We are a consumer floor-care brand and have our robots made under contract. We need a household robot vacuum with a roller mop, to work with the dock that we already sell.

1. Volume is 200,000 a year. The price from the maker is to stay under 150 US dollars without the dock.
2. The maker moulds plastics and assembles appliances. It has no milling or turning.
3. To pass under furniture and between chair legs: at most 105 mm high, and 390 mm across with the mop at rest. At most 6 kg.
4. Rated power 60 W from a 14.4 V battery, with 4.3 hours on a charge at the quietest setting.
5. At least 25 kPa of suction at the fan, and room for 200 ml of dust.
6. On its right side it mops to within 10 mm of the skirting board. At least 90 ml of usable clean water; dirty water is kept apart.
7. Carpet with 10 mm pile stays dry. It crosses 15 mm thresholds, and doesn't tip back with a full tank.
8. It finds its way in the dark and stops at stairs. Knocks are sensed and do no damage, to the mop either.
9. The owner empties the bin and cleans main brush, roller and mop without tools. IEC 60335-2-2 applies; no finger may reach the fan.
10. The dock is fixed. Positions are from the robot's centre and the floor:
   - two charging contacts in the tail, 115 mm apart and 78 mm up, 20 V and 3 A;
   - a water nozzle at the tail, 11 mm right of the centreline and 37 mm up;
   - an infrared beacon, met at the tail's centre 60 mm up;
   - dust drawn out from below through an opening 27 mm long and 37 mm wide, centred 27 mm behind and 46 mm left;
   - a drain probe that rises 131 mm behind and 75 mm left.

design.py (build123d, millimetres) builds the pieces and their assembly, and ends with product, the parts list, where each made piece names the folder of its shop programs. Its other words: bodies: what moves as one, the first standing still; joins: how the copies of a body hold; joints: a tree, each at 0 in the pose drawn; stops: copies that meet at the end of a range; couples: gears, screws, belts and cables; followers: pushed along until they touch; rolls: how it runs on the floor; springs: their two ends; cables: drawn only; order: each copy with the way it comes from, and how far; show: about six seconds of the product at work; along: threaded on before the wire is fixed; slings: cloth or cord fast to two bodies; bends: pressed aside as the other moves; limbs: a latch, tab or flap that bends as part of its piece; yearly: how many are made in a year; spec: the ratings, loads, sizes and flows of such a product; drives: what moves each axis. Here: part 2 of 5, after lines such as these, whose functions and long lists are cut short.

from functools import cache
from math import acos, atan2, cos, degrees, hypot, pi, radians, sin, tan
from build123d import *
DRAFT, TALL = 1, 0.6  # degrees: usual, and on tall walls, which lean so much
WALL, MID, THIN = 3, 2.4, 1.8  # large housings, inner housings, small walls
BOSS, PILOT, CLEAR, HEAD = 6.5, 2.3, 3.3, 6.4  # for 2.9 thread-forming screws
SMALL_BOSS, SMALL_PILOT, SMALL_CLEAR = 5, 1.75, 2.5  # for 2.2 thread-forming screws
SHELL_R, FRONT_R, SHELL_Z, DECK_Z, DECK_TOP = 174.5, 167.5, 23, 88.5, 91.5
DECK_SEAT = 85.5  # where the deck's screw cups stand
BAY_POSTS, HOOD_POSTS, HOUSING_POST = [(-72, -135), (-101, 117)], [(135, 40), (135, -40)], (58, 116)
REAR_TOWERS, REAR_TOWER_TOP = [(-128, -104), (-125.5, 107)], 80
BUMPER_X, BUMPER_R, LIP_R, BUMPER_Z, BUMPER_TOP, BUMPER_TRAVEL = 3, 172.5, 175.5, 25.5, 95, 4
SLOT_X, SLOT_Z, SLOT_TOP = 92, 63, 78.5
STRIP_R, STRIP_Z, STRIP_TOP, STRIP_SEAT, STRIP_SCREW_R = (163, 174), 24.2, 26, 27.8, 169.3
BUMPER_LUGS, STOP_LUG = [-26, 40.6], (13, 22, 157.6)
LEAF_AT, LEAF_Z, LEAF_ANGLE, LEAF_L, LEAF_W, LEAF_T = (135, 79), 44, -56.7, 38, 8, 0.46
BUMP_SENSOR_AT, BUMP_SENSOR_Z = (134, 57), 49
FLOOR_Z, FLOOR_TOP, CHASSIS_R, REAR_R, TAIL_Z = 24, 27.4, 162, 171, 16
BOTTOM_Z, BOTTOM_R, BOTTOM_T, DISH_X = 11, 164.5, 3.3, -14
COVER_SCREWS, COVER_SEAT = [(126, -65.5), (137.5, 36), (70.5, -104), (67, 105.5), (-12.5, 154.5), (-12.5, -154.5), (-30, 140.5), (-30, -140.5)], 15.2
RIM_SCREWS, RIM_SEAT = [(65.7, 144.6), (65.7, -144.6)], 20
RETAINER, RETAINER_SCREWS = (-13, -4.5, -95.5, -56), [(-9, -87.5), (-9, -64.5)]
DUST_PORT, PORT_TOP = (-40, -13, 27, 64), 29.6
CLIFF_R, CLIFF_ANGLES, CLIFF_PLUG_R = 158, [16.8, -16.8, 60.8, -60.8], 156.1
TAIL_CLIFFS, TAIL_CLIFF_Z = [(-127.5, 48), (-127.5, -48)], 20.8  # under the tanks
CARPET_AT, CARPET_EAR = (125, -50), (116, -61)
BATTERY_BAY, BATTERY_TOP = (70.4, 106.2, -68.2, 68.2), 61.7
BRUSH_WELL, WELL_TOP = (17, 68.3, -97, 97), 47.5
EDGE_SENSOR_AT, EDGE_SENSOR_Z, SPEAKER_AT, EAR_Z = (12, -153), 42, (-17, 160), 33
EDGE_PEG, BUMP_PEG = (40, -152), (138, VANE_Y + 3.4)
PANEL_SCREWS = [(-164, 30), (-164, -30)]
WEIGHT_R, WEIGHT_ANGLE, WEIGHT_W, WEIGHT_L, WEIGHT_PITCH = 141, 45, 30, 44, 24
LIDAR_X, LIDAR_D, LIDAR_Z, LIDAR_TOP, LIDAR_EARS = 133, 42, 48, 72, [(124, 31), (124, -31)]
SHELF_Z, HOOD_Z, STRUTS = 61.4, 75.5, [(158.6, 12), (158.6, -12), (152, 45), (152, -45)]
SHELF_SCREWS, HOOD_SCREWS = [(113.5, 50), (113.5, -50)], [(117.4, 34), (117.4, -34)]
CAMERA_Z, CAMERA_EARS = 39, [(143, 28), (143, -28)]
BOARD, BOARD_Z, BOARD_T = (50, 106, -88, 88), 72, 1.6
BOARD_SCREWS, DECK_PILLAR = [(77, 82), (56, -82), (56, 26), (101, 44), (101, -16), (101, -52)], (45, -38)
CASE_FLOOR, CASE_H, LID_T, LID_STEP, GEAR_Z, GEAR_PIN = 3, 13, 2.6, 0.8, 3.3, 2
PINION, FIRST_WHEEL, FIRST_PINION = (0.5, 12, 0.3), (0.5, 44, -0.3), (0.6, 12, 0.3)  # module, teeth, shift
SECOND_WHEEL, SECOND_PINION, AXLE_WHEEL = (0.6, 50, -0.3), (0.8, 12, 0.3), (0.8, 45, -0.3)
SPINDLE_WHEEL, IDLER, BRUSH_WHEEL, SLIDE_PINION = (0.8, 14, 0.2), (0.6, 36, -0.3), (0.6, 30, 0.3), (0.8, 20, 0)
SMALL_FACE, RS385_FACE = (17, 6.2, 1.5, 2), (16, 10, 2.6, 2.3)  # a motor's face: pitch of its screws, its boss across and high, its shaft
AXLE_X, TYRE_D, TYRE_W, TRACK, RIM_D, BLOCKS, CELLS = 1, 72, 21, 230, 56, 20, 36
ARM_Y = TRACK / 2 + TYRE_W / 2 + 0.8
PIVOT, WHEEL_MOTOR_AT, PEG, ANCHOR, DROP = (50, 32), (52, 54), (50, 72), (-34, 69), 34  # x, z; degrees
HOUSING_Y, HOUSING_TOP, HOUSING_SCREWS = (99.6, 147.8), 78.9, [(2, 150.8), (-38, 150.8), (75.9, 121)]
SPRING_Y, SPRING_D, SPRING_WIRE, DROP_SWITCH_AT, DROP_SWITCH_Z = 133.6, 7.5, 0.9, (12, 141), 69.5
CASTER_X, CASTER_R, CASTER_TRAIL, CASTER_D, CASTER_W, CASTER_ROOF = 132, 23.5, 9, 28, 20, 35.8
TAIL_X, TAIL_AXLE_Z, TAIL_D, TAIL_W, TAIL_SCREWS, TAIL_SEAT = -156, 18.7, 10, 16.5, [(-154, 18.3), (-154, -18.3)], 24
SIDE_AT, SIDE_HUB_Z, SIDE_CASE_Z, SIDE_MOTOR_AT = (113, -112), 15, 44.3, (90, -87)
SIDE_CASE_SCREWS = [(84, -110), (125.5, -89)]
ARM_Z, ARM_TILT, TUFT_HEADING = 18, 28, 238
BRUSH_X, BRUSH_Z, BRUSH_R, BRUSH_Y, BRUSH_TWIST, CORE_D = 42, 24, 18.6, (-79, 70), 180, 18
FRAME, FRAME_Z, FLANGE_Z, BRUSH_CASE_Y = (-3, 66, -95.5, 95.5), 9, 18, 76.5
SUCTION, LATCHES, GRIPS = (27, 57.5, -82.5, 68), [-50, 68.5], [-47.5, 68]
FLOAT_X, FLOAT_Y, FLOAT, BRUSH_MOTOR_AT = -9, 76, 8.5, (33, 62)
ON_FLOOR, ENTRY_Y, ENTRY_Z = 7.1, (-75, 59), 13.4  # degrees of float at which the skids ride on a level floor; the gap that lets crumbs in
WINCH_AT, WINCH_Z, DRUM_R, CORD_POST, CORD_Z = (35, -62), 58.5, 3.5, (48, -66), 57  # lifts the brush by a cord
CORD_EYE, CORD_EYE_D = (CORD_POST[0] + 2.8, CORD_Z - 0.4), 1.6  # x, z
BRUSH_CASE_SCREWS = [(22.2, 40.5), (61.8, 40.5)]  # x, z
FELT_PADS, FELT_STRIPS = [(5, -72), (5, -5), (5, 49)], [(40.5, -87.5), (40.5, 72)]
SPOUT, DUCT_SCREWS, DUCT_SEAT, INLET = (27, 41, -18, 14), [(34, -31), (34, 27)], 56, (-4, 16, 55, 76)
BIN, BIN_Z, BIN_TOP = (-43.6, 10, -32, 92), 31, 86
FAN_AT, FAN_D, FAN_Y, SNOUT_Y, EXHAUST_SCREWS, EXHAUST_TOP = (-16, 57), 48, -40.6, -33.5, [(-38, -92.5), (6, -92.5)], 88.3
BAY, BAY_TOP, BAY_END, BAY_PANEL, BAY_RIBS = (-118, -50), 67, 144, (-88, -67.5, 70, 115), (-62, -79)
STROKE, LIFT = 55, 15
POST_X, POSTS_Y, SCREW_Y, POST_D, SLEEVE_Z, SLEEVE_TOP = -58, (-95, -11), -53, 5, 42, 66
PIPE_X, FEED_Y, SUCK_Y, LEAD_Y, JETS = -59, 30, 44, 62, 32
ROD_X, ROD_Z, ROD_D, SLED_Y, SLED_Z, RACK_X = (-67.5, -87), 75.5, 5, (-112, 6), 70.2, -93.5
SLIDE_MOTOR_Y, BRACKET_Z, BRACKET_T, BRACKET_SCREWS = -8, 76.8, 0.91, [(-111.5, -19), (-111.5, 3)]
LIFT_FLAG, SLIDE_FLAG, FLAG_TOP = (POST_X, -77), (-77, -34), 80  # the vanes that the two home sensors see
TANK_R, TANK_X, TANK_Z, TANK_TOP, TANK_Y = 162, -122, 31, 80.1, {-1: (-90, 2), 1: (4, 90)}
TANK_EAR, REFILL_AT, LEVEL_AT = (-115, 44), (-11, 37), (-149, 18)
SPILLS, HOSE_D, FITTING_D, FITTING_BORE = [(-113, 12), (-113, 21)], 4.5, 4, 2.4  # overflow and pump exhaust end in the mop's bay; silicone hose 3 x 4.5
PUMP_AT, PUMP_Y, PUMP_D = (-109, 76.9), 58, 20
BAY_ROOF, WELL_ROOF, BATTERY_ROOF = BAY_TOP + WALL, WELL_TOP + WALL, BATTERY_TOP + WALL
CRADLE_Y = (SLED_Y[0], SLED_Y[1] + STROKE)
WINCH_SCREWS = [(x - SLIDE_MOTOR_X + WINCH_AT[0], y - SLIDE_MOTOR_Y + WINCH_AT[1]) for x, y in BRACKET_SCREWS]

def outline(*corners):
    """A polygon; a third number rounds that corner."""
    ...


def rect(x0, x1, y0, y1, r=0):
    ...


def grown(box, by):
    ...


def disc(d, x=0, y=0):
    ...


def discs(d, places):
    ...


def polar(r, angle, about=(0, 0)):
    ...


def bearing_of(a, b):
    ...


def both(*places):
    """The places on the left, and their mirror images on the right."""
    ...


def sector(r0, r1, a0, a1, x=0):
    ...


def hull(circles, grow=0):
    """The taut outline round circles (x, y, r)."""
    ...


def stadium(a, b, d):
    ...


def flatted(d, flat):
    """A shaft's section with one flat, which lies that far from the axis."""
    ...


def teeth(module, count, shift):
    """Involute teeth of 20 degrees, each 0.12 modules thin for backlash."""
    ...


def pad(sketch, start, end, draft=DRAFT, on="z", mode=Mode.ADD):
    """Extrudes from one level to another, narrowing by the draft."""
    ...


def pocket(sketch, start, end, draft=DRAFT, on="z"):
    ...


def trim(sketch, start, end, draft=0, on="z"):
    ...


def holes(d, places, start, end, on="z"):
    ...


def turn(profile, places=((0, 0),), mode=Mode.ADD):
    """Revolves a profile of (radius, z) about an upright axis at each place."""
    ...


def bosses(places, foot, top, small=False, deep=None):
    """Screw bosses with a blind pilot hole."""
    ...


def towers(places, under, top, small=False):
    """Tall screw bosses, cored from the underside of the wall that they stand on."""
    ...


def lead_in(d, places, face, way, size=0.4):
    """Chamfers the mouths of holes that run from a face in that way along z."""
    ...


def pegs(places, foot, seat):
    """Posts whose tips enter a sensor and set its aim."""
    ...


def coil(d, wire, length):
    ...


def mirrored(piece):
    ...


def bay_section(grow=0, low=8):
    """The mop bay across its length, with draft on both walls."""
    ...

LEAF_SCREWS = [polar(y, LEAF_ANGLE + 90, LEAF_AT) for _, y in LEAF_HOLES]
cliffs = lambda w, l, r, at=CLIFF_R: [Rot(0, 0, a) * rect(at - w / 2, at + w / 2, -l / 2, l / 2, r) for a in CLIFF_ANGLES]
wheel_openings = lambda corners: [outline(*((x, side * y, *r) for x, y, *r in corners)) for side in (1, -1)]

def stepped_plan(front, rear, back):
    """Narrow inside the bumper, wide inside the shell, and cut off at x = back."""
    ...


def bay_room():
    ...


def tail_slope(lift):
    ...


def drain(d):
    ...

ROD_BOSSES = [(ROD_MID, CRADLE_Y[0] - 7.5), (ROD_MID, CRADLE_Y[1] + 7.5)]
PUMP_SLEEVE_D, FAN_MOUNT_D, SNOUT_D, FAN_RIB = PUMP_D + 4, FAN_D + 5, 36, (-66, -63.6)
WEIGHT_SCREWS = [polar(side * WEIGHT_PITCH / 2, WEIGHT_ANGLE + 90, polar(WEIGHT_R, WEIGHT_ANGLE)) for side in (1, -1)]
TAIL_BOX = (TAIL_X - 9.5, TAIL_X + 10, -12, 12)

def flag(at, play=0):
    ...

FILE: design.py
def make_chassis():
    x, y = SIDE_AT
    with BuildPart() as chassis:
        # floor, the sunk tail and the tunnel over the mop
        pad(stepped_plan(CHASSIS_R, REAR_R, -190), FLOOR_Z, FLOOR_TOP, TALL)
        pad((disc(2 * REAR_R) & rect(-190, BAY[0] + 1, -190, 190)).face(), FLOOR_Z, TAIL_Z - 1, 0)
        with BuildPart(mode=Mode.PRIVATE) as hollow:
            turn([*tail_slope(WALL), (REAR_R + 0.6, 28), (100, 28)])
            trim((disc(2 * REAR_R - 7) & rect(-190, BAY[0] - WALL - 0.1, -190, 190)).face(), 28, TAIL_Z, DRAFT)
        add(hollow.part, mode=Mode.SUBTRACT)
        with BuildPart(mode=Mode.PRIVATE) as tunnel:
            pad(bay_section(WALL, FLOOR_Z + 1), -200, 200, 0, "y")
            trim((disc(2 * REAR_R) & rect(-130, -40, -200, BAY_END + WALL)).face(), FLOOR_Z, BAY_ROOF + 1, TALL)
        add(tunnel.part)
        # on the tail: towers for the shell, seats for tanks, rear panel and tail wheel
        pad(discs(11.2, REAR_TOWERS), TAIL_Z, REAR_TOWER_TOP, TALL)
        pad([rect(u, BAY[0] - 1, v - 2.4, v + 2.4) for u, v in REAR_TOWERS], TAIL_Z, 46, TALL)
        pad([rect(-138, BAY[0] - 1, v - 1.1, v + 1.1) for v in (-75, -38, 38, 58)], TAIL_Z, TANK_Z)
        pad([rect(u - 6.2, BAY[0] - 1, v - 10.7, v + 10.7) for u, v in TAIL_CLIFFS], TAIL_Z, TANK_Z, TALL)
        pad([sector(REAR_R - 3.6, REAR_R - 0.2, *span) for span in ((139.5, 153), (207, 219))], FLOOR_Z, 78, TALL)
        pad([rect(-141, BAY[0] + 1, v - 1.5, v + 1.5) for v in (-92.5, 92.5)], TAIL_Z, 60, TALL)
        pad(discs(8, TAIL_SCREWS), TAIL_Z, TAIL_SEAT + 1.6)
        bosses(PANEL_SCREWS, TAIL_Z, EAR_Z, small=True)
        turn([*tail_slope(0), (REAR_R + 0.6, 10), (100, 10)], mode=Mode.SUBTRACT)
        pad(drain(20), FLOOR_Z + 1, 19)
        pocket(drain(15.6), 18, FLOOR_TOP + 1)
        for u, v in TAIL_CLIFFS:  # each sensor is laid in from above, and held down by its tank
            pocket(rect(u - 4.7, u + 4.7, v - 9.2, v + 9.2, 0.6), TANK_Z, TAIL_CLIFF_Z, TALL)
            pocket(rect(u - 4.1, u + 4.1, v - 8.5, v + 8.5, 1), TAIL_Z - 1, TAIL_CLIFF_Z)
            pocket(rect(u - 6.7, u - 4, v - 2, v + 2), TANK_Z, 26.5, TALL)  # for its lead
        pocket(discs(7.8, REAR_TOWERS), TAIL_Z, REAR_TOWER_TOP - 2, TALL)
        holes(CLEAR, REAR_TOWERS, REAR_TOWER_TOP - 2, REAR_TOWER_TOP)
        holes(5, TAIL_SCREWS, TAIL_Z, TAIL_SEAT)
        holes(SMALL_CLEAR, TAIL_SCREWS, TAIL_SEAT, FLOOR_TOP)
        pocket(rect(*grown(TAIL_BOX, 0.2), 3), TAIL_Z, FLOOR_TOP, 0)
        # on the tunnel: cradles for pumps and rods, posts for slide motor, tanks and shell
        pad([rect(PUMP_AT[0] - 10, PUMP_AT[0] + 11, v - 1.3, v + 1.3) for v in (-PUMP_Y - 35, -PUMP_Y - 15, PUMP_Y + 15, PUMP_Y + 35)], 40, 72.5, TALL)
        pocket(disc(PUMP_SLEEVE_D, *PUMP_AT), -99, 99, 0, "y")
        towers(both(TANK_EAR), 40, TANK_TOP, small=True)
        towers(BRACKET_SCREWS, 50, BRACKET_Z, small=True)
        towers(BAY_POSTS[:1], BAY_TOP, DECK_SEAT)
        bosses(BAY_POSTS[1:], BAY_TOP - 7, DECK_SEAT, deep=15)  # behind the way of the hoses' loops
        pad(discs(HOSE_D + 4, SPILLS), 42, 62)
        holes(HOSE_D - 0.1, SPILLS, 42, 62)
        pad(flag(SLIDE_FLAG), BAY_ROOF, FLAG_TOP, TALL)
        pad([rect(ROD_X[1] - 4.5, ROD_X[0] + 3.9, *ends) for ends in ((CRADLE_Y[0] - WALL, CRADLE_Y[0]), (CRADLE_Y[1], CRADLE_Y[1] + WALL))], BAY_ROOF - 1, ROD_Z, TALL)
        holes(ROD_D + 0.04, [(v, ROD_Z) for v in ROD_X], CRADLE_Y[0] - 4, CRADLE_Y[1] + 4, "y")
        bosses(ROD_BOSSES, BAY_ROOF, ROD_Z + ROD_D / 2, deep=8)
        add(bay_room(), mode=Mode.SUBTRACT)
        pocket(rect(*BAY_PANEL, 1.5), BAY_TOP, BAY_TOP + 0.4, 0)
        pad([rect(u - 1, u + 1, BAY_END - 2, BAY_END + 1) for u in BAY_RIBS], BAY_TOP, FLOOR_TOP, TALL)
        pocket(rect(POST_X - 5.5, POST_X + 5.5, POSTS_Y[0] - 5.5, LEAD_Y + STROKE + 2, 2), BAY_TOP - 1, BAY_ROOF, 0)
        # the wall behind the bumper, lower where lidar, camera, springs and sensors look out
        pad(sector(CHASSIS_R - WALL, CHASSIS_R, -91, 91), FLOOR_Z, 74, TALL)
        pocket(sector(150, 170, -56.5, 56.5), 75, SHELF_Z)
        pocket(sector(150, 170, -34, 34), SHELF_Z, 36)
        pocket(sector(150, 170, -53, -36), SHELF_Z, SIDE_CASE_Z)
        pocket(rect(16, 49, -170, -140), 75, EDGE_SENSOR_Z - 2)
        pad((disc(30.8, x, y) & disc(2 * CHASSIS_R - 1)).face(), FLOOR_TOP, SIDE_CASE_Z)
        pocket(stadium(SIDE_AT, (x + 15, y - 15), 26.6), FLOOR_Z, SIDE_CASE_Z + 1)
        # wells for main brush, battery, caster and cliff sensors
        pad(rect(*grown(BRUSH_WELL, MID), 3), FLOOR_Z, WELL_ROOF, TALL)
        pad(rect(*grown(BATTERY_BAY, MID), 3), FLOOR_Z, BATTERY_ROOF, TALL)
        turn([(0, FLOOR_Z), (CASTER_R + 3, FLOOR_Z), (CASTER_R + 2.8, CASTER_ROOF + 2.2), (5.6, CASTER_ROOF + 2.2), (5.4, 45), (0, 45)], [(CASTER_X, 0)])
        pad(cliffs(12.4, 21.4, 1.5), FLOOR_Z, 38)
        towers([p for p in BOARD_SCREWS if p[0] < BRUSH_WELL[1]], WELL_TOP, BOARD_Z)
        towers([p for p in BOARD_SCREWS if p[0] > 100], BATTERY_TOP, BOARD_Z)
        towers([p for p in BOARD_SCREWS if BRUSH_WELL[1] < p[0] < 100], FLOOR_Z, BOARD_Z)
        towers([DECK_PILLAR], WELL_TOP, DECK_Z - 0.2)
        bosses(DUCT_SCREWS, WELL_ROOF, DUCT_SEAT, small=True)
        bosses(WINCH_SCREWS, WELL_ROOF, WINCH_Z, small=True, deep=7)
        pocket(rect(*BRUSH_WELL, 1), FLOOR_Z, WELL_TOP, TALL)
        pocket(rect(*BATTERY_BAY, 1), FLOOR_Z, BATTERY_TOP, TALL)
        pocket(disc(2 * CASTER_R + 1.6, CASTER_X), FLOOR_Z, CASTER_ROOF)
        pocket(cliffs(9.4, 18.4, 0.6), FLOOR_Z, 36, TALL)
        holes(STEM_D + 0.25, [(CASTER_X, 0)], CASTER_ROOF, 45)
        pocket(cliffs(5.2, 9, 0.6, CLIFF_PLUG_R), 36, 38, 0)  # each sensor's socket is plugged from above
        pocket([rect(*SPOUT_OPENING, 3), rect(18, 66, 34.5, 96, 2), stadium(CORD_POST, (CORD_POST[0] + 13, CORD_POST[1]), 7)], WELL_TOP, WELL_ROOF, 0)
        pocket(rect(BRUSH_WELL[1] - 1, TAB_X + 1.6, TAB_Y[0] - 1, TAB_Y[1] + 1), FLOOR_Z, TAB_TOP, 0)
        pocket(rect(109.3, 119.5, 54.4, 67.6, 1), FLOOR_Z, FLOOR_TOP, 0)  # for the battery's lead, which is unplugged from below
        # on the floor: seats for fan, bin, sensors, shelf and side brush drive
        pad(rect(FAN_AT[0] - 24, FAN_AT[0] + 24, *FAN_RIB), FLOOR_TOP, 44)
        pocket(disc(FAN_MOUNT_D, *FAN_AT), FAN_RIB[0] - 1, FAN_RIB[1] + 1, 0, "y")
        pad(rect(FAN_AT[0] - 18, FAN_AT[0] + 18, FAN_Y - 32.3, FAN_Y - 30.1), FLOOR_TOP, 39, TALL)
        pocket(disc(FAN_D + 0.4, *FAN_AT), FAN_Y - 33, FAN_Y - 30, 0, "y")
        pad(rect(FAN_AT[0] - 20.5, FAN_AT[0] + 20.5, -37.6, -35.2), FLOOR_TOP, FAN_AT[1] - 2, TALL)
        pocket(disc(SNOUT_D, *FAN_AT), -38, -35, 0, "y")
        pad([rect(-38, 0, v - 0.9, v + 0.9) for v in (-22, 10, 82)], FLOOR_TOP, BIN_Z)
        pad(rect(*grown(DUST_PORT, 3), 3), FLOOR_TOP, PORT_TOP)
        towers(EXHAUST_SCREWS, FLOOR_Z, EXHAUST_TOP - 5, small=True)
        pad([rect(BATTERY_BAY[1] + 1, u - 2, v - 2, v + 2) for u, v in SHELF_SCREWS], FLOOR_TOP, SHELF_Z - 0.4, TALL)
        towers(SHELF_SCREWS, FLOOR_Z, SHELF_Z)
        towers(SIDE_CASE_SCREWS, FLOOR_Z, SIDE_CASE_Z)
        towers(LIDAR_EARS, FLOOR_Z, LIDAR_Z, small=True)
        towers(both(BUMP_SENSOR_AT), FLOOR_Z, BUMP_SENSOR_Z, small=True)
        towers([EDGE_SENSOR_AT], FLOOR_Z, EDGE_SENSOR_Z, small=True)
        pad(rect(EDGE_PEG[0] - 1, EDGE_PEG[0] + 1, EDGE_PEG[1] - 3.5, EDGE_PEG[1]), FLOOR_TOP, EDGE_SENSOR_Z - 3, TALL)
        pegs([EDGE_PEG], FLOOR_TOP, EDGE_SENSOR_Z)
        pegs(both(BUMP_PEG), FLOOR_TOP, BUMP_SENSOR_Z)
        towers(LEAF_SCREWS, FLOOR_Z, LEAF_Z - 7.5, small=True)
        towers(both(*LEAF_SCREWS)[2:], FLOOR_Z, LEAF_Z + 7.5 - LEAF_T, small=True)
        bosses(CAMERA_EARS, FLOOR_TOP, CAMERA_Z, small=True, deep=11)
        bosses([CARPET_EAR, SPEAKER_AT], FLOOR_TOP, EAR_Z, small=True)
        # ribs that tie the wells, the tunnel and the front wall together
        ribs = [(107, 147, 38), (88, 136, 82), (107, 142, 69.4), (74, 124, 100), (80, 103, 122), (107, 147, -38)]
        pad([rect(x0, x1, y - 1.2, y + 1.2) for x0, x1, y in ribs] + [rect(x - 1.2, x + 1.2, 70, y) for x, y in ((88, 133), (106, 119))], FLOOR_TOP, 36, TALL)
        pad([rect(-48, 15, 96.2, 98.8), rect(-48, BIN[0] - 0.5, -1, 1)], FLOOR_TOP, BIN_Z + 5, TALL)
        pocket(Rot(0, 0, WEIGHT_ANGLE) * rect(*grown((WEIGHT_R - WEIGHT_W / 2, WEIGHT_R + WEIGHT_W / 2, -WEIGHT_L / 2, WEIGHT_L / 2), 0.6)), 37, FLOOR_TOP)
        towers(WEIGHT_SCREWS, FLOOR_Z, FLOOR_TOP + WEIGHT_W - 0.3)
        # under the floor: bosses for the bottom cover, and the forks that the brush chamber hangs in
        bosses(COVER_SCREWS, FLOOR_Z, COVER_SEAT + THIN, deep=8.3)
        pad(discs(BOSS, RIM_SCREWS), FLOOR_TOP, 31.5)
        bosses(RIM_SCREWS, FLOOR_Z, RIM_SEAT + THIN, deep=8.4)
        bosses(RETAINER_SCREWS, FLOOR_Z, BOTTOM_Z + 3.4, small=True, deep=9)
        pad([rect(FLOAT_X - 4.5, FLOAT_X + 4.5, v - 1.2, v + 1.2) for v in (-FLOAT_Y, FLOAT_Y)], FLOOR_Z, FLANGE_Z - 2.6, TALL)
        for v in (-FLOAT_Y, FLOAT_Y):
            pocket(hull([(FLOAT_X, FLANGE_Z, 2.65), (FLOAT_X, 15, 2.72)]), v - 2, v + 2, 0, "y")
        wells = wheel_openings([(57, 101.8, 1), (57, 145.2, 1), (-23, 145.2, 1), (-23, 131), (-40.8, 131, 1), (-40.8, 101.8, 1)])
        pocket([*wells, rect(*DUST_PORT, 2), disc(13.4, *CARPET_AT), *discs(CLEAR, both(*HOUSING_SCREWS))], FLOOR_Z, PORT_TOP + 0.5, 0)
        holes(BOSS + 0.15, both(*HOUSING_SCREWS[1:]), FLOOR_TOP, FLOOR_TOP - 1.2)
        pocket([rect(STOP_LUG[0] - BUMPER_TRAVEL, STOP_LUG[1], side * (STOP_LUG[2] - 0.4), side * 170) for side in (1, -1)], FLOOR_Z, STRIP_TOP + 0.3, 0)
    return chassis.part


SPOUT_OPENING = (SPOUT[0] - 4, SPOUT[1] + 7.5, SPOUT[2] - 4, SPOUT[3] + 4)
WEIGHT_HOLES, WEIGHT_BORE = [(WEIGHT_L + side * WEIGHT_PITCH) / 2 for side in (1, -1)], 7.5


def make_counterweight():
    """Keeps the caster on the floor when the tank is full and the mop is lifted."""
    w = WEIGHT_W / 2
    with BuildPart() as weight:
        pad(rect(-w, w, -w, w), 0, WEIGHT_L, 0)
        holes(WEIGHT_BORE, [(0, z) for z in WEIGHT_HOLES], -w, w, "y")
    return weight.part


# ---------------------------------------------------------------- lidar shelf and hood
def lidar_field(back, radius):
    """All that lies ahead of the slot's rear wall, out to a radius."""
    wall = [(SLOT_X - 3, 140), (118, 76), (122, 22), (111, 10)]
    corners = [(x - back, y) for x, y in wall] + [(x - back, -y) for x, y in wall[::-1]]
    return (outline(*corners, (190, -140), (190, 140)) & disc(2 * radius)).face()


def make_lidar_shelf():
    with BuildPart() as shelf:
        pad(lidar_field(2.1, CHASSIS_R - 0.2), SHELF_Z, HOOD_Z)
        trim(rect(0, 190, -132.5, 132.5), SHELF_Z, HOOD_Z, DRAFT)
        pocket(lidar_field(0, 175), HOOD_Z + 1, SLOT_Z)
        pad([stadium(p, (p[0] + 5, p[1]), 8) for p in SHELF_SCREWS], SHELF_Z, SLOT_Z, 0)
        holes(CLEAR, SHELF_SCREWS, SHELF_Z, SLOT_Z)
        bosses(HOOD_SCREWS, SHELF_Z, HOOD_Z, small=True)
        pad(discs(4.4, STRUTS), SHELF_Z, SHELF_Z - 2)
        holes(1.48, STRUTS, SLOT_Z, STRUT_Z)
        holes(LIDAR_D + 1, [(LIDAR_X, 0)], SHELF_Z, SLOT_Z)
    return shelf.part


STRUT_Z, STRUT_L = 60.5, 20


def make_lidar_hood():
    under = [(80, HOOD_Z), (122, HOOD_Z), (149, SLOT_TOP), (170, SLOT_TOP)]
    with BuildPart() as hood:
        pad(outline(*under, *((x, z + THIN) for x, z in under[::-1])), -150, 150, 0, "y")
        trim((lidar_field(2.1, CHASSIS_R + 0.2) + [stadium(p, (p[0] + 4, p[1]), 7) for p in HOOD_SCREWS]).face(), HOOD_Z, 85)
        holes(SMALL_CLEAR, HOOD_SCREWS, HOOD_Z, 80)
        bosses(HOOD_POSTS, SLOT_TOP - 0.8, DECK_SEAT, deep=7.8)
        pad(discs(4.4, STRUTS), SLOT_TOP + 1, 82)
        holes(1.8, STRUTS, SLOT_TOP, STRUT_Z + STRUT_L)
    return hood.part


# ---------------------------------------------------------------- caster and tail wheel
STEM_D, STEM_Z, STEM_GROOVE = 5, 29, 45.2


def make_caster_fork():
    """About its swivel axis."""
    x, axle = -CASTER_TRAIL, CASTER_D / 2
    with BuildPart() as fork:
        turn([(0, 8.5), (9, 8.5, 6), (CASTER_R - 0.4, 19, 9), (CASTER_R, 32), (0, 32)])
        with BuildPart(mode=Mode.PRIVATE) as bowl:
            turn([(0, 10.5), (8.4, 10.5, 5), (CASTER_R - 2.3, 20, 7), (CASTER_R - 1.9, 32), (0, 32)])
            pocket(rect(-30, x + axle + 3.2, -CASTER_W / 2 - 2.8, CASTER_W / 2 + 2.8, 3), 8, 33)
        add(bowl.part, mode=Mode.SUBTRACT)
        pad(disc(10.4), 32, CASTER_ROOF - 0.05)
        pocket(rect(-30, x + axle + 1.2, -CASTER_W / 2 - 0.8, CASTER_W / 2 + 0.8, 1.5), 8, STEM_Z + 0.6)
        holes(STEM_D - 0.04, [(0, 0)], STEM_Z, CASTER_ROOF)
        holes(2.96, [(x, axle)], -30, 30, "y")
    return fork.part


def make_caster_wheel():
    r, w = CASTER_D / 2, CASTER_W / 2
    with BuildPart() as wheel:
        turn([(1.6, -6), (1.8, -w), (r - 1.8, -w, 1), (r, -2, 8), (r, 2, 8), (r - 1.8, w, 1), (1.8, w), (1.6, 6)])
        for side in (1, -1):
            turn([(4.2, side * 1.3), (r - 3.8, side * 1.3), (r - 3.6, side * w), (4, side * w)], mode=Mode.SUBTRACT)
    return wheel.part


def make_caster_stem():
    """Its head's face is z = 0; a knurl holds it in the fork, and a DIN 6799 clip over the chassis."""
    groove, r = STEM_GROOVE - STEM_Z - 0.6, STEM_D / 2
    with BuildPart() as stem:
        turn([(0, -1.2), (4.2, -1.2, 0.3), (4.2, 0), (r, 0), (r, groove), (2, groove), (2, groove + 0.75), (r, groove + 0.75), (r, groove + 1.8), (r - 0.4, groove + 2.2), (0, groove + 2.2)])
    return stem.part


def make_tail_bracket():
    x0, x1, y0, y1 = TAIL_BOX
    top = TAIL_SEAT + 1.6
    with BuildPart() as bracket:
        pad(rect(*TAIL_BOX, 3), top, 15)
        trim(outline((x0, 23), (TAIL_X - 4, 16.3, 3), (TAIL_X + 4.5, 16.3, 3), (x1, 19.4), (x1, top), (x0, top)), y0, y1, on="y")
        pad(stadium(*TAIL_SCREWS, 7), top, top + 1.4, 0)
        pad(discs(SMALL_BOSS, TAIL_SCREWS), top + 1.4, TANK_Z - 0.2)
        holes(SMALL_PILOT, TAIL_SCREWS, top, TANK_Z)
        pocket(rect(TAIL_X - TAIL_D / 2 - 0.9, TAIL_X + TAIL_D / 2 + 0.9, -TAIL_W / 2 - 0.4, TAIL_W / 2 + 0.4, 0.8), 15, top - 1.4)
        holes(1.97, [(TAIL_X, TAIL_AXLE_Z)], y0, y1, "y")
    return bracket.part


def make_tail_wheel():
    r, w = TAIL_D / 2, TAIL_W / 2
    with BuildPart() as wheel:
        turn([(1.1, -w), (r - 0.15, -w, 0.8), (r, 0), (r - 0.15, w, 0.8), (1.1, w)])
    return wheel.part


# ---------------------------------------------------------------- gears
def apart(a, b):
    return a[0] * ((a[1] + b[1]) / 2 + a[2] + b[2])


def meet(a, ra, b, rb, side):
    """Where a shaft stands that is ra from a and rb from b."""
    d = hypot(b[0] - a[0], b[1] - a[1])
    return polar(ra, bearing_of(a, b) + side * degrees(acos((ra**2 + d**2 - rb**2) / (2 * ra * d))), a)


class Train:
    """Three spur stages in a flat case, in the case's own coordinates: motor, first gear, middle gear, output."""

    def __init__(self, motor, output, meshes, lean, side, face=SMALL_FACE):
        self.face, middle = face, polar(apart(*meshes[2]), lean, output)
        self.meshes, self.shafts = meshes, [motor, meet(middle, apart(*meshes[1]), motor, apart(*meshes[0]), side), middle, output]
        self.motor_turn = bearing_of(motor, self.shafts[1]) + 90
        self.motor_screws = [polar(way * face[0] / 2, self.motor_turn, motor) for way in (1, -1)]
        wheels = [(*at, m * (z / 2 + 1 + x) + 0.8) for at, (_, (m, z, x)) in zip(self.shafts[1:], meshes)]
        self.room = [(*motor, face[1] / 2 + 1.5), *wheels, *((*p, 3.2) for p in self.motor_screws)]
        self.turns = [0]  # each gear's angle, so that teeth meet gaps
        for k in (2, 1, 0):
            (_, small, _), (_, large, _) = meshes[k]
            line = bearing_of(self.shafts[k + 1], self.shafts[k])
            self.turns.insert(0, line + 180 + 180 / small - (self.turns[0] - line) * large / small)


FIRST_STAGE = (PINION, FIRST_WHEEL)
in_arm = lambda p: (p[0] - PIVOT[0], p[1] - PIVOT[1])
in_side_case = lambda p: (p[0] - SIDE_AT[0], p[1] - SIDE_AT[1])
in_brush_case = lambda p: (p[0] - BRUSH_X, BRUSH_Z - p[1])
AXLE = in_arm((AXLE_X, TYRE_D / 2))
WHEEL_TRAIN = Train(in_arm(WHEEL_MOTOR_AT), AXLE, [FIRST_STAGE, (FIRST_PINION, SECOND_WHEEL), (SECOND_PINION, AXLE_WHEEL)], 8, 1)
SIDE_TRAIN = Train(in_side_case(SIDE_MOTOR_AT), (0, 0), [FIRST_STAGE, (FIRST_PINION, SECOND_WHEEL), (SECOND_PINION, SPINDLE_WHEEL)], 135, -1)
BRUSH_TRAIN = Train(in_brush_case(BRUSH_MOTOR_AT), (0, 0), [FIRST_STAGE, (FIRST_PINION, IDLER), (IDLER, BRUSH_WHEEL)], -99, 1, RS385_FACE)
GEAR_H, BORE, WEB_DEPTH = CASE_H - 0.3 - GEAR_Z, GEAR_PIN + 0.2, 2


def web(wheel, hub, face, floor):
    """Cores a wheel out between its hub and its rim."""
    rim = wheel[0] * (wheel[1] / 2 - 1.25 + wheel[2]) - 1.8
    turn([(hub, face), (hub + 0.2, floor), (rim - 0.2, floor), (rim, face)], mode=Mode.SUBTRACT)


def motor_pinion(face):
    bore = face[3] - 0.05
    with BuildPart() as gear:
        pad(teeth(*PINION), 0, 4.8, 0)
        holes(bore, [(0, 0)], 0, 4.8)
        lead_in(bore, [(0, 0)], 0, 1, 0.3)
    return gear.part


def make_motor_pinion():
    return motor_pinion(SMALL_FACE)


def make_brush_pinion():
    return motor_pinion(RS385_FACE)


def make_first_gear():
    with BuildPart() as gear:
        pad(teeth(*FIRST_WHEEL), 0, 4, 0)
        pad(teeth(*FIRST_PINION), 4, GEAR_H, 0)
        web(FIRST_WHEEL, 3, 0, WEB_DEPTH)
        holes(BORE, [(0, 0)], 0, GEAR_H)
    return gear.part


def make_second_gear():
    with BuildPart() as gear:
        pad(teeth(*SECOND_PINION), 0, 5.4, 0)
        pad(teeth(*SECOND_WHEEL), 5.4, GEAR_H, 0)
        web(SECOND_WHEEL, 3.2, GEAR_H, GEAR_H - WEB_DEPTH)
        holes(BORE, [(0, 0)], 0, GEAR_H)
    return gear.part


def make_idler_gear():
    with BuildPart() as gear:
        pad(teeth(*IDLER), 5.4, GEAR_H, 0)
        pad(disc(5.2), 5.4, 0)
        web(IDLER, 3, GEAR_H, GEAR_H - WEB_DEPTH)
        holes(BORE, [(0, 0)], 0, GEAR_H)
    return gear.part


def shaft_end(d, start, end):
    """A driving end with a flat and a lead-in."""
    pad(flatted(d, d / 2 - 1), start, end + 0.5, TALL)
    pad(flatted(d - 0.2, d / 2 - 1.1), end + 0.5, end, 35)


AXLE_END, AXLE_TIP, SPINDLE_END, SPINDLE_TIP, JOURNAL = -16, 9.8, -25.3, 7.5, 6


def make_axle_gear():
    """Heights as in its case. The shaft runs in a 6800 bearing, the journal in the lid."""
    with BuildPart() as gear:
        pad(teeth(*AXLE_WHEEL), GEAR_Z, GEAR_Z + 5, 0)
        web(AXLE_WHEEL, 5.5, GEAR_Z + 5, GEAR_Z + 2.4)
        turn([(0, -7), (4.9, -7), (5.01, -2.2), (5.01, 2), (6.1, 2), (6.2, GEAR_Z), (0, GEAR_Z)])
        turn([(0, GEAR_Z + 5), (4.6, GEAR_Z + 5), (4.5, CASE_H - 0.3), (JOURNAL / 2, CASE_H - 0.3), (JOURNAL / 2 - 0.04, CASE_H + 2.1), (JOURNAL / 2 - 0.3, CASE_H + 2.4), (0, CASE_H + 2.4)])
        shaft_end(AXLE_TIP, -7, AXLE_END)
        pocket(disc(3.8), CASE_H + 2.4, -6, TALL)
        pocket(disc(PILOT + 0.1), AXLE_END, -6, TALL)
    return gear.part


def make_brush_spindle():
    with BuildPart() as gear:
        pad(teeth(*SPINDLE_WHEEL), GEAR_Z - 0.2, GEAR_Z + 4.4, 0)
        pad(disc(8), GEAR_Z - 0.2, SPINDLE_END + 8, TALL)
        shaft_end(SPINDLE_TIP, SPINDLE_END + 8, SPINDLE_END)
        pocket(disc(4.4), GEAR_Z + 4.4, SPINDLE_END + 7, TALL)
        holes(SMALL_PILOT, [(0, 0)], SPINDLE_END, SPINDLE_END + 7)
    return gear.part


def blade(play=0):
    """A short end with two flats, onto which the brush is tilted."""
    return (disc(7.9 + 2 * play) & rect(-2 - play, 2 + play, -6, 6)).face()


def make_brush_gear():
    """The shaft runs in a 688 bearing, the journal in the lid."""
    with BuildPart() as gear:
        pad(teeth(*BRUSH_WHEEL), GEAR_Z + 5.4, GEAR_Z + GEAR_H, 0)
        turn([(0, -5), (4.01, -5), (4.01, CASE_FLOOR), (5.1, CASE_FLOOR), (5.2, GEAR_Z + 5.4), (0, GEAR_Z + 5.4)])
        turn([(0, CASE_H - 0.3), (JOURNAL / 2, CASE_H - 0.3), (JOURNAL / 2, CASE_H + 2.1), (JOURNAL / 2 - 0.3, CASE_H + 2.4), (0, CASE_H + 2.4)])
        pad(blade(), -5, -8.7, 4)
        pocket(disc(3.8), CASE_H + 2.4, -3, TALL)
    return gear.part


CASE_RIM = CASE_H + LID_STEP


def gear_case(train, more, screws):
    """Floor, wall, lid bosses, pin seats and the motor's seat."""
    pad(hull(train.room + more, 2), 0, CASE_RIM)
    pad(discs(SMALL_BOSS + 0.3, screws), 0, CASE_RIM)
    pocket(hull(train.room + more, 0.2), CASE_RIM, CASE_FLOOR)
    holes(SMALL_PILOT, screws, CASE_RIM, CASE_RIM - 5.6)
    holes(GEAR_PIN + 0.04, train.shafts[1:3], CASE_FLOOR, 1)
    lead_in(GEAR_PIN + 0.04, train.shafts[1:3], CASE_FLOOR, -1, 0.3)
    pocket([disc(train.face[1] + 0.1, *train.shafts[0]), *discs(2.8, train.motor_screws)], 0, CASE_FLOOR, 0)


def gear_lid(train, more, screws, journal):
    """Its step enters the case, and brings the seats over the pins."""
    top = CASE_H + LID_T
    pad([hull(train.room + more, 1.75), *discs(SMALL_BOSS, screws)], CASE_RIM, top, 0)
    pad(hull(train.room + more, 0.14), CASE_RIM, CASE_H, 10)
    pad(discs(5, train.shafts[1:3]), top, top + 0.6)
    holes(GEAR_PIN + 0.04, train.shafts[1:3], CASE_H, CASE_H + 2.1)
    lead_in(GEAR_PIN + 0.04, train.shafts[1:3], CASE_H, 1)
    holes(SMALL_CLEAR, screws, CASE_RIM, top)
    if journal:
        pad(disc(JOURNAL + 4, *train.shafts[3]), top, top + 1.2)
        holes(JOURNAL + 0.2, train.shafts[3:], CASE_H, CASE_H + 2.7)


# ---------------------------------------------------------------- wheel module: the arm's origin is its pivot
SHOULDER = (*in_arm((10, 56)), 3.2)
ARM_ROOM = [(0, 0, 2.6), SHOULDER]
ARM_SCREWS = [in_arm((56.6, 36.5)), polar(22.3, 240, AXLE), polar(22.3, 110, AXLE)]
PIVOT_TUBE = (HOUSING_Y[0] + 2.75 - ARM_Y, HOUSING_Y[1] - 2.75 - ARM_Y)
PEG_D, PEG_PLATE_R = 4, 3.5


def arm_top(x):
    """The height of the arm's straight back, where the stop rib meets it."""
    slope = radians(bearing_of(SHOULDER, max(WHEEL_TRAIN.motor_screws, key=lambda p: p[1])))
    return PIVOT[1] + SHOULDER[1] + (x - PIVOT[0] - SHOULDER[0]) * tan(slope) + (SHOULDER[2] + 2) / cos(slope)


@cache
def make_right_wheel_arm():
    peg = in_arm(PEG)
    with BuildPart() as arm:
        pad([hull([(*peg, PEG_PLATE_R), (peg[0], peg[1] - 9, 6)]), Pos(*AXLE) * sector(20, 39.4, 150, 200)], 0, 2.2, 0)
        gear_case(WHEEL_TRAIN, ARM_ROOM, ARM_SCREWS)
        pad(Pos(*AXLE) * sector(37.3, 39.4, 150, 200), 0, -TYRE_W - 0.8, TALL)  # guard behind the tyre
        pad(disc(PEG_D + 0.2, *peg), 2.2, 18.1, TALL)  # the spring is hooked over its end through the housing's window
        pad(disc(9.2), 0, CASE_H - 0.1)
        pad(disc(9.2), 0, PIVOT_TUBE[0], TALL)
        pocket(disc(5.1), CASE_H, PIVOT_TUBE[0] + 3, TALL)
        holes(4.2, [(0, 0)], PIVOT_TUBE[0], PIVOT_TUBE[0] + 3)
        pad(disc(23.4, *AXLE), 0, -4.5)
        holes(18.96, [AXLE], CASE_FLOOR, -3)  # seat of a 6800 bearing
        lead_in(18.96, [AXLE], CASE_FLOOR, -1)
        holes(16.4, [AXLE], -3, -4.5)
    return arm.part


def make_left_wheel_arm():
    return mirrored(make_right_wheel_arm())


@cache
def make_right_arm_lid():
    with BuildPart() as lid:
        gear_lid(WHEEL_TRAIN, ARM_ROOM, ARM_SCREWS, journal=True)
        pad(disc(8.7), CASE_RIM, PIVOT_TUBE[1])
        holes(4.2, [(0, 0)], CASE_H, PIVOT_TUBE[1])
    return lid.part


def make_left_arm_lid():
    return mirrored(make_right_arm_lid())


HUB_Z = (-TYRE_W - 0.8, -0.8)


def tyre_keys():
    return [Rot(0, 0, 60 * k) * rect(RIM_D / 2 - 1.1, RIM_D / 2 + 0.6, -1.5, 1.5) for k in range(6)]


def make_wheel_hub():
    """Heights as in the arm. The dish laps over the bearing boss, against hair."""
    (z0, z1), r = HUB_Z, RIM_D / 2
    with BuildPart() as hub:
        turn([(3.4, z0), (r - 0.3, z0), (r, z1), (r - 2, z1), (r - 2.3, z0 + 2.2), (7.6, z0 + 2.2), (7.4, -7.2), (CLEAR / 2, -7.2), (CLEAR / 2, AXLE_END - 2.2), (3.3, AXLE_END - 2.2)])
        pad([Rot(0, 0, 60 * k) * rect(7, r - 1.5, -0.8, 0.8) for k in range(6)], z0 + 2.2, -9)
        pocket(flatted(AXLE_TIP + 0.1, AXLE_TIP / 2 - 0.95), -7.2, AXLE_END, TALL)
        pocket(tyre_keys(), z0, z1, TALL)
    return hub.part


def make_tyre():
    (z0, z1), r, pitch = HUB_Z, TYRE_D / 2, 360 / BLOCKS
    sipe = outline((r - 0.35, 0), (r + 0.1, -0.4), (r + 0.1, 0.4))
    block = (sector(r - 2, r, -0.36 * pitch, 0.36 * pitch) - [Rot(0, 0, k * 0.14 * pitch) * sipe for k in (-1.5, -0.5, 0.5, 1.5)]).face()
    with BuildPart() as tyre:
        turn([(RIM_D / 2 - 0.3, z0), (r - 1.6, z0), (r - 1.6, z1), (RIM_D / 2, z1)])
        for start, end, phase in ((z0, z0 + 8, 0.45), (z0 + 8, z1, 0)):
            pad([Rot(0, 0, -90 + (k + phase) * pitch) * block for k in range(BLOCKS)], start, end, 0)
        pad(tyre_keys(), z0, z1, TALL)
        cell = outline((29.6, -1.2, 0.7), (32.8, -1.9, 0.9), (32.8, 1.9, 0.9), (29.6, 1.2, 0.7))
        pocket([Rot(0, 0, 360 * k / CELLS) * cell for k in range(CELLS)], z0, z1, 0)
    return tyre.part


PEG_DROPPED = polar(PEG[1] - PIVOT[1], 90 + DROP, PIVOT)
RIB_X = PEG_DROPPED[0] - PEG_PLATE_R
PIN_D, PIN_L, WHEEL_LEAD, SWITCH_LEAD = 4, 48, (24, 105.6), (19.3, 141)
HOOK_WINDOW = (11, *polar(PEG[1] - PIVOT[1], 110, PIVOT))  # across, x, z: at the peg, when the arm hangs by 20 degrees


def housing_solid(inset=0):
    y0, y1 = HOUSING_Y[0] + inset, HOUSING_Y[1] - inset
    x0, x1, x2 = -43 + inset, 62.4 - inset, 73 - inset
    with BuildPart() as solid:
        pad(outline((x0, y0, 3 - inset), (x2, y0, 3 - inset), (x2, 130 - inset, 3 - inset), (x1, 132 - inset), (x1, y1, 6 - inset), (x0, y1, 3 - inset)), FLOOR_TOP, HOUSING_TOP - inset, TALL)
    return solid.part

@cache
def make_left_wheel_housing():
    roof = HOUSING_TOP - MID
    with BuildPart() as housing:
        add(housing_solid())
        pad(discs(BOSS + 0.6, HOUSING_SCREWS), FLOOR_TOP, FLOOR_TOP + 9)
        add(housing_solid(MID), mode=Mode.SUBTRACT)
        pad(discs(BOSS, HOUSING_SCREWS[1:]), FLOOR_TOP, FLOOR_TOP - 1, 10)  # pilots in the chassis
        holes(PILOT, HOUSING_SCREWS, FLOOR_TOP - 1, FLOOR_TOP + 9)
        with BuildPart(mode=Mode.PRIVATE) as rib:  # stops the arm both ways
            pad(rect(RIB_X - 12, RIB_X + 0.12, ARM_Y, ARM_Y + 3), roof, 58, TALL)
            trim(outline((0, arm_top(0)), (30, arm_top(30)), (30, roof), (0, roof)), 120, 135, on="y")
        add(rib.part)
        bosses([DROP_SWITCH_AT], roof, DROP_SWITCH_Z, small=True)
        bosses([HOUSING_POST], HOUSING_TOP, DECK_SEAT, deep=7.9)
        holes(PIN_D - 0.04, [PIVOT, ANCHOR], 90, 160, "y")
        pocket(disc(*HOOK_WINDOW), HOUSING_Y[1] - 4, HOUSING_Y[1], 0, "y")
        x, y = SWITCH_LEAD
        pad([rect(x - 3, x + 3, y - 4.4, y - 3), rect(x - 3, x + 3, y + 3, y + 5)], roof, roof - 2.5, 0)  # cheeks that aim the drop switch
        pocket([rect(u - w, u + w, v - 2.6, v + 2.6, 0.8) for (u, v), w in ((WHEEL_LEAD, 7.5), (SWITCH_LEAD, 3.4))], roof, HOUSING_TOP, 0)  # pass the motor's and the switch's plugs
    return housing.part


def make_right_wheel_housing():
    return mirrored(make_left_wheel_housing())


WHEEL_PIN, PIN_GROOVE, GROOVE_D = (PIN_D, PIN_L, 6, 1.2), (13.2, 14.4), 3.2


def headed_pin(d, length, head, high):
    """Its head's face is z = 0."""
    with BuildPart() as pin:
        turn([(0, -high), (head / 2, -high, 0.4), (head / 2, 0), (d / 2, 0), (d / 2, length - 0.5), (d / 2 - 0.4, length), (0, length)])
    return pin.part


def make_wheel_pin():
    """The arm's pivot, and the spring's anchor, whose hook lies in the groove; a knurl under its head holds it in the housing."""
    start, end = PIN_GROOVE
    with BuildPart() as pin:
        add(headed_pin(*WHEEL_PIN))
        turn([(GROOVE_D / 2, start), (PIN_D, start), (PIN_D, end), (GROOVE_D / 2, end)], mode=Mode.SUBTRACT)
    return pin.part


SPRING_SPAN = hypot(PEG[0] - ANCHOR[0], PEG[1] - ANCHOR[1])
SPRING_L, SPRING_FREE = round(SPRING_SPAN - (PEG_D + PIN_D) / 2 - 0.1, 1), 50


def make_wheel_spring():
    return coil(SPRING_D, SPRING_WIRE, SPRING_L)


# ---------------------------------------------------------------- side brush
SIDE_LID_SCREWS = [polar(18.8, 22, SIDE_TRAIN.shafts[2]), polar(18.8, 228, SIDE_TRAIN.shafts[2]), polar(14.9, 35, SIDE_TRAIN.shafts[1]), polar(7.3, 180, SIDE_TRAIN.shafts[0])]
SIDE_EARS = [in_side_case(p) for p in SIDE_CASE_SCREWS]


def make_side_brush_case():
    with BuildPart() as case:
        pad([stadium(p, SIDE_TRAIN.shafts[2], 8) for p in SIDE_EARS], 0, 2.2, 0)
        gear_case(SIDE_TRAIN, [], SIDE_LID_SCREWS)
        pad(disc(12.8), 0, -14)
        pocket(disc(8.2), CASE_FLOOR, -14, TALL)
        holes(CLEAR, SIDE_EARS, 0, 2.2)
    return case.part


def make_side_brush_lid():
    with BuildPart() as lid:
        gear_lid(SIDE_TRAIN, [], SIDE_LID_SCREWS, journal=False)
    return lid.part


BARB_X = 7.35


def arm_key(d):
    return (disc(d) & rect(-d, d, -0.38 * d, 0.38 * d)).face()


def arm_socket():
    return Pos(0, ARM_Z) * Rot(0, 0, ARM_TILT) * arm_key(3.6)


def make_side_brush_hub():
    """About its axis, heights from the floor."""
    z, seat, top = SIDE_HUB_Z, SIDE_CASE_Z + SPINDLE_END, SIDE_CASE_Z - 0.4
    with BuildPart() as hub:
        turn([(2.4, z), (10.4, z, 4.5), (10.6, 23), (12, 23), (12, 24.2), (9.6, top), (8, top), (7.7, 21), (6.2, 21), (6, seat + 7.6), (SMALL_CLEAR / 2, seat + 7.6), (SMALL_CLEAR / 2, seat - 1.7), (2.3, seat - 1.7)])
        pocket(flatted(SPINDLE_TIP + 0.1, SPINDLE_TIP / 2 - 0.95), seat + 7.6, seat, TALL)
        pocket(arm_socket(), 4.4, 12, 0, "x")
        pocket(rect(6.25, BARB_X + 0.05, -1.9, 0.4), 21, ARM_Z, 0)  # catches the arm's barb
    return hub.part


HEADING = Vector(*polar(1, TUFT_HEADING), sin(radians(TUFT_HEADING)) * tan(radians(ARM_TILT))).normalized()
ARM_PLANE = Plane((0, 0, ARM_Z), x_dir=-HEADING, z_dir=(0, -sin(radians(ARM_TILT)), cos(radians(ARM_TILT))))
PRONGS, TUFT_TIPS = [(-16.5, -25.8), (-10.5, -18)], [(-21.5, -79), (-41, -70)]  # in the arm's plane; on the floor from the hub


def make_side_brush_arm():
    """Lies flat in its own plane, about the hub's axis, with both sockets toward -x."""
    out = ARM_PLANE.to_local_coords(Vector(1, 0, ARM_Z))
    root = bearing_of((0, 0), (out.X, out.Y))
    (xa, ya), (xb, yb) = PRONGS
    a, b = (Vector(*polar(10.7, root)) + Vector(*polar(side * 2.6, root - 90)) for side in (-1, 1))
    with BuildPart() as arm:
        pad(outline((a.X, a.Y), (7.6, -18.5, 9), (-2.5, ya - 2.6, 9), (xa, ya - 2.6), (xa, ya + 2.6), (-4, ya + 2.6, 1.1), (-4, yb - 2.6, 1.1), (xb, yb - 2.6), (xb, yb + 2.6), (2.6, yb + 2.6, 3), (b.X, b.Y)), -2.3, 2.3, 0)
        chamfer(arm.edges().group_by(Axis.Z)[0] + arm.edges().group_by(Axis.Z)[-1], 0.7)
        pad(arm_key(3.69), 11, 4.6, 0, Plane((0, 0, 0), x_dir=(-out.Y, out.X, 0), z_dir=(out.X, out.Y, 0)))
        pad(outline((6.3, 1.3), (BARB_X, 1.3), (BARB_X, 1.9), (BARB_X - 0.2, 1.9)), -0.7, 0.7, 0, Plane((0, 0, 0), x_dir=(out.X, out.Y, 0), z_dir=(out.Y, -out.X, 0)))
        for x, y in PRONGS:
            holes(2.6, [(y, 0)], x, x + 4, "x")
    return arm.part


def tuft(k):
    """A crimped bundle of nylon bristles, which fans out on the floor; about the hub's axis."""
    root, tip = ARM_PLANE.from_local_coords((*PRONGS[k], 0)), Vector(*TUFT_TIPS[k], 0.6)
    along = Vector(tip.X - root.X, tip.Y - root.Y, 0).normalized()
    across = Vector(-along.Y, along.X, 0)
    socket = Plane(root, x_dir=across - HEADING * across.dot(HEADING), z_dir=HEADING)
    station = lambda f, rise: Plane(Vector(*(root + (tip - root) * f)).add(Vector(0, 0, (rise - 1 + f) * (root.Z - tip.Z))), x_dir=across, z_dir=along)
    with BuildPart() as bundle:
        pad(disc(2.6), -4, 0.5, 0, socket)
        loft([socket.offset(0.3) * rect(-1.7, 1.7, -1.2, 1.2, 0.5), *(station(f, rise) * rect(-w, w, -h, h, 0.3) for f, rise, w, h in ((0.2, 0.42, 2.2, 0.9), (0.5, 0.08, 3.3, 0.7), (1, 0, 5.3, 0.5)))], ruled=True)
    return bundle.part


# ---------------------------------------------------------------- main brush
TUNNEL_R, TUNNEL_Y = BRUSH_R + 0.9, (-88, BRUSH_CASE_Y - 2)
BRUSH_LID_SCREWS = [polar(13.6, 15), polar(13.6, 165), polar(14.9, -30, BRUSH_TRAIN.shafts[1])]
BRUSH_EARS = [in_brush_case(p) for p in BRUSH_CASE_SCREWS]
LATCH_X, TONGUES, TAB_X, TAB_Y, TAB_TOP = 11, (-45, 35), 71, (-86, -78), 29.5
TAB_Z = FLANGE_Z + (BOTTOM_Z + BOTTOM_T - FLANGE_Z + (TAB_X - FLOAT_X) * sin(radians(FLOAT))) / cos(radians(FLOAT))


RAMP_X, RAMP_Z, LEDGE_Z = 60.3, 13.4, 14.7  # the frame's front is a ramp, which rides up over carpet edges


def ramp():
    return outline((RAMP_X, FRAME_Z), (RAMP_X, 0), (2 * FRAME[1] - RAMP_X, 0), (2 * FRAME[1] - RAMP_X, 2 * RAMP_Z - FRAME_Z))


def arch(r, low):
    return (hull([(BRUSH_X, BRUSH_Z, r), (BRUSH_X, BRUSH_Z - 40, r + 0.7)]) & rect(0, 90, low, 60)).face()


def make_brush_chamber():
    x0, x1, y0, _ = FRAME
    with BuildPart() as chamber:
        pad(rect(x0, x1, y0, BRUSH_CASE_Y, 2), FLANGE_Z, FRAME_Z)
        with BuildPart(mode=Mode.PRIVATE) as vault:
            pad(arch(TUNNEL_R + 2, FLANGE_Z), -92, BRUSH_CASE_Y, 0, "y")
            trim(rect(0, 80, TUNNEL_Y[0] - 2.4, 90), FLANGE_Z, 50, DRAFT)
            for x, z in BRUSH_CASE_SCREWS:
                pad(rect(x - 2.9, x + 2.9, BRUSH_CASE_Y - 7.3, 80), FLANGE_Z, z + 2.6, TALL)
            trim(rect(0, 80, -100, BRUSH_CASE_Y), FLANGE_Z, 50)
        add(vault.part)
        pad(rect(*SPOUT, 3), 36, 57)
        x, y = CORD_POST
        pad(rect(x - 0.3, x + 10, y - 1.7, y + 1.7, 0.8), 36, CORD_Z + 2)
        holes(CORD_EYE_D, [CORD_EYE], y - 3, y + 3, "y")  # the cord is looped through it, and stays on when it is slack
        pocket(rect(x0 + 2, x1 - 2, y0 + 2, BRUSH_CASE_Y + 5, 0.5), FRAME_Z, FLANGE_Z - 2)
        pad(outline((TUNNEL_Y[1] - 0.2, FLANGE_Z - 2), (BRUSH_CASE_Y, FLANGE_Z - 2), (BRUSH_CASE_Y, FRAME_Z + 2.2), (TUNNEL_Y[1] - 0.1, FRAME_Z + 2.2)), BRUSH_X - 21, BRUSH_X + 21, 0, "x")
        with BuildPart(mode=Mode.PRIVATE) as room:
            pad(arch(TUNNEL_R, FLANGE_Z - 2), -92, 80, 0, "y")
            trim(rect(0, 80, TUNNEL_Y[0] - 0.3, TUNNEL_Y[1] - 0.2), FLANGE_Z - 2, 50, TALL)
            pocket([rect(BRUSH_X + side * 7.3, BRUSH_X + side * 9.3, -92, -85.8) for side in (1, -1)], 44, FLANGE_Z - 2, TALL)  # ribs round the end cap
            pocket(rect(BRUSH_X - 1, BRUSH_X + 1, -92, -85.8), 44, BRUSH_Z + 7, TALL)
        add(room.part, mode=Mode.SUBTRACT)
        pocket(rect(*grown(SPOUT, -1.6), 1.5), 36, 57)
        holes(20.3, [(BRUSH_X, BRUSH_Z)], TUNNEL_Y[1] - 1, BRUSH_CASE_Y, "y")
        holes(SMALL_PILOT, BRUSH_CASE_SCREWS, BRUSH_CASE_Y - 5.6, BRUSH_CASE_Y, "y")
        pocket([rect(LATCH_X - 1.3, LATCH_X + 2.6, y - 4.4, y + 4.4) for y in LATCHES], FLANGE_Z - 2, FLANGE_Z, 0)
        pocket([rect(x1 - 2.2, x1 + 1, y - 4.4, y + 4.4) for y in TONGUES], FLANGE_Z, LEDGE_Z, TALL)  # ledges for the cover's tongues
        pocket(ramp(), -100, 100, 0, "y")
        pocket(rect(x1 - 3, x1 + 1, *ENTRY_Y), FRAME_Z, ENTRY_Z, 0)
        for side in (1, -1):
            pad(hull([(FLOAT_X, FLANGE_Z, 2.5), (x0 + 0.2, FLANGE_Z, 1.6)]), side * (FLOAT_Y - 4.5), side * (FLOAT_Y - 1.5), 0, "y")
            pad(disc(5, FLOAT_X, FLANGE_Z), side * (FLOAT_Y - 1.5), side * (FLOAT_Y + 2.5), 0, "y")
        tab = outline((x1 - 2.6, FLANGE_Z), (x1, FLANGE_Z), (x1 + 0.05, TAB_Z), (TAB_X, TAB_Z), (TAB_X - 0.05, TAB_TOP), (x1 - 2.4, TAB_TOP))
        pad(tab, *TAB_Y, 0, "y")  # stops the float both ways
    return chamber.part


def make_brush_gear_case():
    with BuildPart() as case:
        pad(stadium(*BRUSH_EARS, 6), 0, 1.6, 0)
        gear_case(BRUSH_TRAIN, [], BRUSH_LID_SCREWS)
        pad(disc(20), 0, -3, 0)
        holes(15.96, [(0, 0)], CASE_FLOOR, -2)  # seat of a 688 bearing
        lead_in(15.96, [(0, 0)], CASE_FLOOR, -1)
        holes(13.4, [(0, 0)], -2, -3)
        holes(SMALL_CLEAR, BRUSH_EARS, 0, 1.6)
    return case.part


def make_brush_gear_lid():
    """With the skid that closes the brush frame's left end."""
    x0, x1, top = *FRAME[:2], FRAME_Z + 2
    sole = [(x0, FRAME_Z), (RAMP_X, FRAME_Z), (x1, RAMP_Z), (x1 - 1.2, RAMP_Z + 1.6)]
    cheek, skid = (outline(*map(in_brush_case, sole + more)) for more in ([(BRUSH_X + 12, BRUSH_Z + 2), (BRUSH_X - 12, BRUSH_Z + 2), (x0, top + 3)], [(RAMP_X - 0.7, top), (x0, top)]))
    with BuildPart() as lid:
        pad(cheek, CASE_RIM, CASE_H + LID_T, 0)
        gear_lid(BRUSH_TRAIN, [], BRUSH_LID_SCREWS, journal=True)
        pad(skid, CASE_RIM, 80.8 - BRUSH_CASE_Y, TALL)
        pad(skid, CASE_H + LID_T, FRAME[3] - BRUSH_CASE_Y, TALL)
    return lid.part


CORD_START, CORD_D, CORD_HOLE, DRUM_FLANGE_R = 170, 0.6, 1, 5.6


def make_winch_drum():
    with BuildPart() as drum:
        turn([(0, 0), (DRUM_FLANGE_R, 0), (DRUM_FLANGE_R, 1.4), (DRUM_R, 1.6), (DRUM_R, 5.6), (0, 5.6)])
        pocket(flatted(3.96, 1.48), 0, 5.6, 0)
        holes(CORD_HOLE, [polar(DRUM_R + CORD_D, CORD_START)], 0, 1.6)  # the cord's crimped ferrule lies under it
    return drum.part


def make_brush_cover():
    top = FRAME_Z + 2
    with BuildPart() as cover:
        pad(rect(FRAME[0] + 2.3, FRAME[1] - 2.3, FRAME[2] + 2.3, 80.5, 1), top, FRAME_Z, 0)
        pad(rect(SUCTION[0] - 5.4, SUCTION[0] - 3.6, -88, 72), top, FLANGE_Z - 2.2)  # seals behind the brush
        pad([rect(x - 4, x + 4, y - 1, y + 1) for x in (6, 17) for y in (-80, 30)], top, FLANGE_Z - 2.05)
        x0, x1, y0, y1 = SUCTION
        pocket([outline((x0, y0, 1), (x1, y0, 8), (x1, y1, 10), (x0, y1, 1)), *(rect(0.8, LATCH_X - 1, y - 9.5, y + 9.5, 1) for y in LATCHES)], FRAME_Z, top, 0)
        latch = [(-1, top), (0.15, top), (-0.15, 21), (-0.9, 21), (-1.9, FLANGE_Z + 0.95), (-1.9, FLANGE_Z + 0.65), (-1.1, FLANGE_Z - 0.15)]  # ramped both ways
        for y in LATCHES:
            pad(outline(*((LATCH_X + u, z) for u, z in latch)), y - 4, y + 4, 0, "y")
        bar_top = FLANGE_Z - 2.2
        bar = outline((RAMP_X - 0.8, top), (FRAME[1] - 2.3, top), (FRAME[1] - 2.4, bar_top), (RAMP_X + 0.8, bar_top), (RAMP_X - 0.7, ENTRY_Z))
        pad(bar, FRAME[2] + 3.3, 73.8, 0, "y")
        pocket(rect(x1 - 3, FRAME[1], *ENTRY_Y), FRAME_Z, ENTRY_Z)  # the front bar bridges the entry, 4 over the floor
        tongue = [(-3, LEDGE_Z), (-0.5, LEDGE_Z), (-0.5, bar_top), (-3, bar_top)]
        for y in TONGUES:
            pad(outline(*((FRAME[1] + u, z) for u, z in tongue)), y - 4, y + 4, 0, "y")
        pocket(ramp(), -100, 100, 0, "y")
        pocket([rect(RAMP_X + 1, FRAME[1], *ends) for ends in ((-100, FRAME[2] + 3.3), (73.8, 100))], FRAME_Z, top, 0)
        recesses = [rect(x - 3.4, x + 3.4, y - 4.9, y + 4.9) for x, y in FELT_PADS] + [rect(x - 19.6, x + 19.6, y - 2.1, y + 2.1) for x, y in FELT_STRIPS]
        pocket([*recesses, rect(-2, 20, -85.3, -84.7), rect(19.4, 20, -85.3, 81)], FRAME_Z, FRAME_Z + 0.5, 0)
        pad([rect(-0.4, LATCH_X - 2.6, y - 5, y + 5, 1.1) for y in GRIPS], top, FRAME_Z + 0.6, 0)
    return cover.part


def flat(sketch, thickness):
    with BuildPart() as piece:
        pad(sketch, 0, thickness, 0)
    return piece.part


def make_felt_pad():
    return flat(rect(-3.25, 3.25, -4.75, 4.75, 0.6), 1)


def make_felt_strip():
    return flat(rect(-19.5, 19.5, -2, 2, 0.6), 1)


LIP_SECTION, LIP_L = [(0, 0), (3.5, 0), (3.5, 0.8), (-2.9, 5.8), (-3.6, 5), (0, 1.6)], SUCTION[3] - SUCTION[2]


def make_brush_lip():
    return flat(outline(*LIP_SECTION), LIP_L)


BRUSH_L, CORE_BORE, VANES_R = BRUSH_Y[1] - BRUSH_Y[0], 14, CORE_D / 2 + 2.6
STRIP_L, FLAP_ANGLES, BRISTLE_ANGLES = BRUSH_L - 6.5, (0, 180), (120, 300)
AXLE_D, AXLE_L = 5, BRUSH_L + 2.5


def twisted(section, length=STRIP_L):
    """The section, screwed along the brush."""
    return Solid.extrude_linear_with_rotation(section, (0, 0, 0), (0, 0, length), BRUSH_TWIST * length / BRUSH_L)


def make_brush_core():
    return flat(disc(CORE_D) - disc(CORE_BORE), BRUSH_L)


def dovetail(play=0):
    """Half the outline of a strip's foot, from its sole to its neck."""
    return [(VANES_R - 1.5 - play, 1.9 + play), (VANES_R - 0.2, 1.1 + play), (VANES_R + 0.4, 1.1 + play)]


def symmetric(half):
    return outline(*half, *((x, -y) for x, y in half[::-1]))
